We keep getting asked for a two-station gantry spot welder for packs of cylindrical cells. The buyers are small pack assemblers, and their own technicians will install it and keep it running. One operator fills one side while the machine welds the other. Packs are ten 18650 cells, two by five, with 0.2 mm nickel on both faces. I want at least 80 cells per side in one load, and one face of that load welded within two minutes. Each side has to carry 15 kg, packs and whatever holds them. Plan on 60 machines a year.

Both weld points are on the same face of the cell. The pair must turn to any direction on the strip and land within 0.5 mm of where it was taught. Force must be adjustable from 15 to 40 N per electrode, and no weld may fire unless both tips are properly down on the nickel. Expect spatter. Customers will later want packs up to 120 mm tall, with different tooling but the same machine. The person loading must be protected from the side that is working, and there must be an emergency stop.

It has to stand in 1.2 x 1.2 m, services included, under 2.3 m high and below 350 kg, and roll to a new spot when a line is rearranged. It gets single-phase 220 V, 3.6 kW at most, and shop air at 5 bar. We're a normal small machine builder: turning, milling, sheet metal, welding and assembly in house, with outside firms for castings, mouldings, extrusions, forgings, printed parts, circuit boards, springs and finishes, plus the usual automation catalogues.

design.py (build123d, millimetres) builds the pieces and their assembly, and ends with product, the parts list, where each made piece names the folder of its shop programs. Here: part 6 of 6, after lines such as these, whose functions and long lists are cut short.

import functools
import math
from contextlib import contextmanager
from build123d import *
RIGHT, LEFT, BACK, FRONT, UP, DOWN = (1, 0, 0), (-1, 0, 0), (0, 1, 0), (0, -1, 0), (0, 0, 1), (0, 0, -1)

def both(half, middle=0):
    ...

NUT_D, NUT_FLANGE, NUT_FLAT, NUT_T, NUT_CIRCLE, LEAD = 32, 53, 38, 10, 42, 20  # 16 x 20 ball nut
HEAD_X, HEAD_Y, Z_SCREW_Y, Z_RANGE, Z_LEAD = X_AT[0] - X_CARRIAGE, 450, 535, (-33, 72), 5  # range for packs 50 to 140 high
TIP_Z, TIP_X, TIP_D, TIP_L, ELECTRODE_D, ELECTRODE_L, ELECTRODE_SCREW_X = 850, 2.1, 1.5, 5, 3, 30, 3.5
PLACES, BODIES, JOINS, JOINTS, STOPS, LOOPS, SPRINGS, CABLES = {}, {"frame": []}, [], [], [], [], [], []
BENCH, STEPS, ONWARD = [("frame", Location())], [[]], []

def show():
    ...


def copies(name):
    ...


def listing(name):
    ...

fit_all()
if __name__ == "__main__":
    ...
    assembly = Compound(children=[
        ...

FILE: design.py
        *copies("Tower cap"),  # Tower cap
        *copies("Tower pole"),  # Tower pole
        *copies("Tower base"),  # Tower base
        *copies("Cap screw M8x16"),  # Cap screw M8x16
        *copies("Door"),  # Door
        *copies("Lock barrel"),  # Lock barrel
        *copies("Lock plug"),  # Lock plug
        *copies("Barrel nut"),  # Barrel nut
        *copies("Door pivot"),  # Door pivot
        *copies("Lock cam"),  # Lock cam
        *copies("Left panel"),  # Left panel
        *copies("Fan"),  # Fan
        *copies("Tapping screw 4.2x13"),  # Tapping screw 4.2x13
        *copies("Right panel"),  # Right panel
        *copies("Isolator"),  # Isolator
        *copies("Isolator knob"),  # Isolator knob
        *copies("Button screw M4x16"),  # Button screw M4x16
        *copies("Fixture floor"),  # Fixture floor
        *copies("Fixture side"),  # Fixture side
        *copies("Fixture end"),  # Fixture end
        *copies("Lid pin"),  # Lid pin
        *copies("Thread insert"),  # Thread insert
        *copies("Fixture handle"),  # Fixture handle
        *copies("Nest"),  # Nest
        *copies("Upper nest"),  # Upper nest
        *copies("Pack"),  # Pack
        *copies("Fixture lid"),  # Fixture lid
        *copies("Cap screw M3x12"),  # Cap screw M3x12
    ])

    product = {
        "name": "Two-station gantry spot welder for battery packs",
        "yearly": 60,
        "pieces": {name: listing(name) for name in PLACES},
        "bodies": BODIES,
        "joins": JOINS,
        "joints": JOINTS,
        "stops": STOPS,
        "loops": LOOPS,
        "springs": SPRINGS,
        "couples": [
            {"follows": "y screw", "drive": "y", "ratio": -360 / LEAD, "between": ["Y screw-1", "Y nut-1"], "unit": True},
            {"follows": "x screw", "drive": "x", "ratio": -360 / LEAD, "between": ["X screw-1", "X nut-1"], "unit": True},
            {"follows": "z screw", "drive": "z", "ratio": -360 / Z_LEAD, "between": ["Z screw-1", "Z nut-1"], "unit": True},
            {"follows": "x rotor", "drive": "x screw", "between": ["Motor pulley-1", "Screw pulley-1"], "belt": "Belt-1"},
        ],
        # Thrust is 2 pi x torque x 0.9 / lead, on X less 5% for the belt; the clamps are 16 mm pistons at 5 and 8 bar.
        # The Z drive's peak, 85 mm behind the electrodes, puts 3.6 kN on each of its two guide blocks, which bear 5.9.
        "drives": [
            {"joint": "y", "by": ["Y motor-1", "Y rotor-1"], "rated": 670, "peak": 2000, "speed": 1000},
            {"joint": "x", "by": ["X motor-1", "X rotor-1"], "rated": 340, "peak": 1000, "speed": 1000},
            {"joint": "z", "by": ["Z motor-1", "Z rotor-1"], "rated": 720, "peak": 2100, "speed": 250, "brake": True},
            {"joint": "r", "by": ["R motor-1", "R rotor-1"], "rated": 0.6, "peak": 1.2, "speed": 720},
            {"joint": "left clamp", "by": ["Cylinder-1", "Cylinder yoke-1"], "rated": 100, "peak": 160, "speed": 100},
            {"joint": "right clamp", "by": ["Cylinder-2", "Cylinder yoke-2"], "rated": 100, "peak": 160, "speed": 100},
        ],
        "tools": [{"on": "Head body-1", "at": [HEAD_X, HEAD_Y, TIP_Z], "payload_kg": 8}],
        # Mains, 220 V 16.4 A: 32 A plug, cord 3 x 4 mm2, gland, inlet terminals; then L and N in single cores of 6 mm2 through
        #   isolator, residual-current breaker C20 and filter to the mains terminals, and 3 x 2.5 mm2 to each branch breaker.
        #   Earth: from the inlet terminals to a stud of its own on the frame, and from a second stud to the mains terminals. From there
        #   4 mm2 each to filter, backplate, table, side panels, trunk, rear wall, shelf, control panel, roof, beam and saddle,
        #   a strap to each door, and a core in the cables of the welder and of each servo motor.
        #   Welder, 9 A: breaker C16, both contactors, 3 x 2.5 mm2 up the trunk. Its 5000 A pulses reach the holders through two 35 mm2 leads.
        #   Drive rail, 7 A: breaker C10, both contactors, 3 x 1.5 mm2 to the Y, X and Z drives (14, 9 and 5 A peak).
        # 24 V 10 A: breaker C6, power supply, fused control terminals; to controller, safety relay, two fans and the work light,
        #   and through the third pole of both contactors to the stepper drive (4 A).
        # Safe 24 V 1 A: from the safety relay to the output board, whose inputs come from the controller.
        #   Its outputs: Z brake (0.3 A, through both chains), left and right clamp valve (0.13 A each), weld trigger (up the trunk).
        # Y motor and encoder: Y drive, two cables through the table. X motor and encoder: X drive, two cables through the Y chain.
        # Z motor and encoder: Z drive; R motor and encoder: stepper drive; two cables each through both chains.
        # Controller inputs: three Y sensors through the riser; three X sensors through the beam's junction box; three Z sensors, R home and
        #   two firing sensors through the saddle's; two fixture sensors, two clamp sensors and two start buttons through the table;
        #   air pressure; the safety relay's state. Touch panel, three lit buttons, tower and the welder's alarm are wired to it up the trunk.
        #   A cycle runs only with fixture seated, jaw on it and air on. A weld fires only if both firing sensors trip within 2 mm of the taught Z.
        # Stop button: two channels to the safety relay. At once it drops the output board (Z brake on, no weld) and the servo drives'
        #   quick-stop inputs; 0.2 s later their safe-torque-off inputs and both contactors, whose mirror contacts it watches.
        #   The red button resets it through the controller. The front is open and not interlocked; the windows are screwed shut.
        # Air, 5 bar: filter regulator on the back, bulkhead fitting, valve block, two 4 mm hoses to each clamp.
        "cables": CABLES,
        "order": STEPS[0],
        "show": show(),
        "carries": [{"on": ["Station plate-1"], "newtons": 300}],
        "spec": {"grams": 280000,
                 "size": [None, None, 2090], "volts": 220, "watts": 3600,
                 "loads": [{"on": f"Electrode-{k}", "newtons": 40, "way": list(UP), "at": [x, HEAD_Y, TIP_Z]}
                           for k, x in enumerate(both(TIP_X, HEAD_X), 1)]},
    }
